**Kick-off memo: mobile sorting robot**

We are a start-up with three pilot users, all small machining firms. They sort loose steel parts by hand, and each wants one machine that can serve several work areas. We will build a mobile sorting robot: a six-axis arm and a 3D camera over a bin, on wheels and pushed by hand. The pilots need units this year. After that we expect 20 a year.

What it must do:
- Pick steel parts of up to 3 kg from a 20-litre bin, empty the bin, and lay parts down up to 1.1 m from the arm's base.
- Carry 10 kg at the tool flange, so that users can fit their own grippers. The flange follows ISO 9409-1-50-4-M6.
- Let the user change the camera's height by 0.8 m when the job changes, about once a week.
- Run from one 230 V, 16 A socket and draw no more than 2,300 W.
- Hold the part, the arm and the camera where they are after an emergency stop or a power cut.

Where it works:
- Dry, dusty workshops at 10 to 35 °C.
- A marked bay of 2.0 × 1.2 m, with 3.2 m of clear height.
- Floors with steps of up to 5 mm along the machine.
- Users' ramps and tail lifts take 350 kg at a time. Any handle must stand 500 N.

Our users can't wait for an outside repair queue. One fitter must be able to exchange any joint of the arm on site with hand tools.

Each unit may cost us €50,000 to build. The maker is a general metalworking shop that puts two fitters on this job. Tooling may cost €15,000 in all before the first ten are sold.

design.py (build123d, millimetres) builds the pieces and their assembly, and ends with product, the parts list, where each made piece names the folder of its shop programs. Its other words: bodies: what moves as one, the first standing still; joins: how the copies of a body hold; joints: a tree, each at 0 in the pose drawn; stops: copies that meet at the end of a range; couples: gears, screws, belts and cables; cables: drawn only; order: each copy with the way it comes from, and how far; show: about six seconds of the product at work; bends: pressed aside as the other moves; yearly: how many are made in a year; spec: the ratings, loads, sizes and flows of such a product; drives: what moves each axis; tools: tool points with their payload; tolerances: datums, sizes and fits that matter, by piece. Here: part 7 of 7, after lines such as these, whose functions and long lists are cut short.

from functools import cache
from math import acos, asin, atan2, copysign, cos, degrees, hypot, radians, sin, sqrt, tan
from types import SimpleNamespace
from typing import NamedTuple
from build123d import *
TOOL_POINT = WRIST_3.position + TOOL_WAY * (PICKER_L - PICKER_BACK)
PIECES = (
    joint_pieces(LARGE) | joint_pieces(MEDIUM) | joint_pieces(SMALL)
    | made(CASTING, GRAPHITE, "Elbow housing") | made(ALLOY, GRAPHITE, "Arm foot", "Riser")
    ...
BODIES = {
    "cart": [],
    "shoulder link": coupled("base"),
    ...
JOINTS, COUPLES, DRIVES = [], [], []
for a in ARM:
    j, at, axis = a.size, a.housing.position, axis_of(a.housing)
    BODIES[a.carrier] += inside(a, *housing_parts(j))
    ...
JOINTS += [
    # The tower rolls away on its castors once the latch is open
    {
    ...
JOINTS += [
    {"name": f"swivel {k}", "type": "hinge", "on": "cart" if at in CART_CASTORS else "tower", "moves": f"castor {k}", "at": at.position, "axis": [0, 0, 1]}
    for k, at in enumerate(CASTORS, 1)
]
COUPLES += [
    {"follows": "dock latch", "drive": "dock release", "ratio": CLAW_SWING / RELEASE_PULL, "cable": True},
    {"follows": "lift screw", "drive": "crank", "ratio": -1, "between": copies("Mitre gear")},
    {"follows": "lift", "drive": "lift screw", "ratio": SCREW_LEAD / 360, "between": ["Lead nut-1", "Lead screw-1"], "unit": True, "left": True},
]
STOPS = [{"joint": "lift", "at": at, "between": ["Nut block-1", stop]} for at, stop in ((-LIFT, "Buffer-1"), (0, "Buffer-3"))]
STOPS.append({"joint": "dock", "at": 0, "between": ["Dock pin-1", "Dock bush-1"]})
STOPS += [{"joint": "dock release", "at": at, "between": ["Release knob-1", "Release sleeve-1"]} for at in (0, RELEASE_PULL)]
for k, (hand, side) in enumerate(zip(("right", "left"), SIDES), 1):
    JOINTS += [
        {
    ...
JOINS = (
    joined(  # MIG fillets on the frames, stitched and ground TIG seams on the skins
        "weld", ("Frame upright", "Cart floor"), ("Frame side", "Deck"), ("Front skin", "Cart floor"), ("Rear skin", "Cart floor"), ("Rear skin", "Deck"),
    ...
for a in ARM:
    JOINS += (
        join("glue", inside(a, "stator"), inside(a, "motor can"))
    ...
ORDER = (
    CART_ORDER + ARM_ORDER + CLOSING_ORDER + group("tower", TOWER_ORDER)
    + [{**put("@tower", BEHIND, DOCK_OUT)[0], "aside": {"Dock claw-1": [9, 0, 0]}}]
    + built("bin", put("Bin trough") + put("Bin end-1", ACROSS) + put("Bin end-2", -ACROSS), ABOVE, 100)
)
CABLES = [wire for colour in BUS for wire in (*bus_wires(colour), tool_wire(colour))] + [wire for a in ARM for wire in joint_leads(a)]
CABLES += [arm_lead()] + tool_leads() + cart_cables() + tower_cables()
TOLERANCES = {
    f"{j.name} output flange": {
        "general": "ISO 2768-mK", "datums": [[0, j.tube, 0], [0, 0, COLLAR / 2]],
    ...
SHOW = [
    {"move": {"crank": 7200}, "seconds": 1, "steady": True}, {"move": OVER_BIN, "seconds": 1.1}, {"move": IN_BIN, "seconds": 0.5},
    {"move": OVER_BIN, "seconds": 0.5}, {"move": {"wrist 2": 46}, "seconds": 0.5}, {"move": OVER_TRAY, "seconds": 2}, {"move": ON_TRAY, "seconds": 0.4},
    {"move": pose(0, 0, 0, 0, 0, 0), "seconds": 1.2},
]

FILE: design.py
product = {
    "name": "Mobile sorting robot with six-axis arm and camera tower",
    "yearly": 20,
    "pieces": PIECES,
    "bodies": BODIES,
    "joins": JOINS,
    "joints": JOINTS,
    "couples": COUPLES,
    "stops": STOPS,
    "drives": DRIVES,
    # The flange carries 10 kg; the magnet that is fitted to it picks steel parts of up to 3 kg
    "tools": [{"on": "Tool flange-1", "at": TOOL_POINT, "payload_kg": 10}],
    "bends": [[f"Slot lip-{k}", part] for k, beam in ((1, "Right beam-1"), (2, "Left beam-1")) for part in (beam, f"Post knee-{k}")],
    # Mains runs in ducts of its own, apart from those of 48 V, 24 V and signals.
    # 230 V 16 A, brown and blue: inlet, main switch, breaker, filter, then the controller (9 A) and the 24 V supply (1.2 A).
    # Earth, green: inlet to the earth terminal, and from there one wire each to the floor's own screw, filter, supply and controller.
    #   A strap joins each door to the floor.
    # 48 V: controller, a breaker of 32 A, both contactors, the arm's socket and plug, then the red and black wires from board to board, with the
    #   white CAN pair. The controller holds the sum of the drives to 40 A, and to 30 A over a minute. The wires are 6 mm2 as far as the elbow,
    #   whose board feeds the wrists' 2.5 mm2 through a fuse of 20 A.
    #   What the motors feed back goes into the controller's braking resistor of 1.5 ohm and 100 W, which its chopper switches on at 52 V.
    #   Each joint's board drives its motor (yellow leads; 26, 18 or 7 A peak) and its brake (blue leads), and carries the reader of both
    #   encoders. The last board feeds the tool board through a fuse of 1 A. Without power, a red lever under each cap lifts the brake.
    # 24 V 0.6 A, limited and fused: tool board to the tool's socket. One of its outputs feeds the magnet's coil, only to let a part go.
    # 24 V 10 A: supply, a fuse each in the terminal block, then computer, fan, dock latch, safety relay and, through the dock plug, camera and lift encoder.
    # The stop button's two channels, the reset button and the dock switch go to the safety relay; the pendant's stop reaches it through the controller.
    #   The relay opens the controller's two safety inputs at once: it brakes the arm, closes the brakes and switches its 48 V off. After 0.5 s
    #   the relay drops both contactors. It resets only while both mirror contacts are shut, and the controller then ramps the 48 V up.
    # Ethernet, grey, joins the computer to the controller, the front socket and the camera. The computer's outputs light the stack light and open
    #   the dock latch. It reads the lift encoder, shifts the camera's frame and the arm's keep-out zone with it, and halts the arm while the lift moves.
    "cables": CABLES,
    "order": ORDER,
    "show": SHOW,
    "tolerances": TOLERANCES,
    "spec": {"grams": 550000, "volts": 230, "watts": 2300},
}
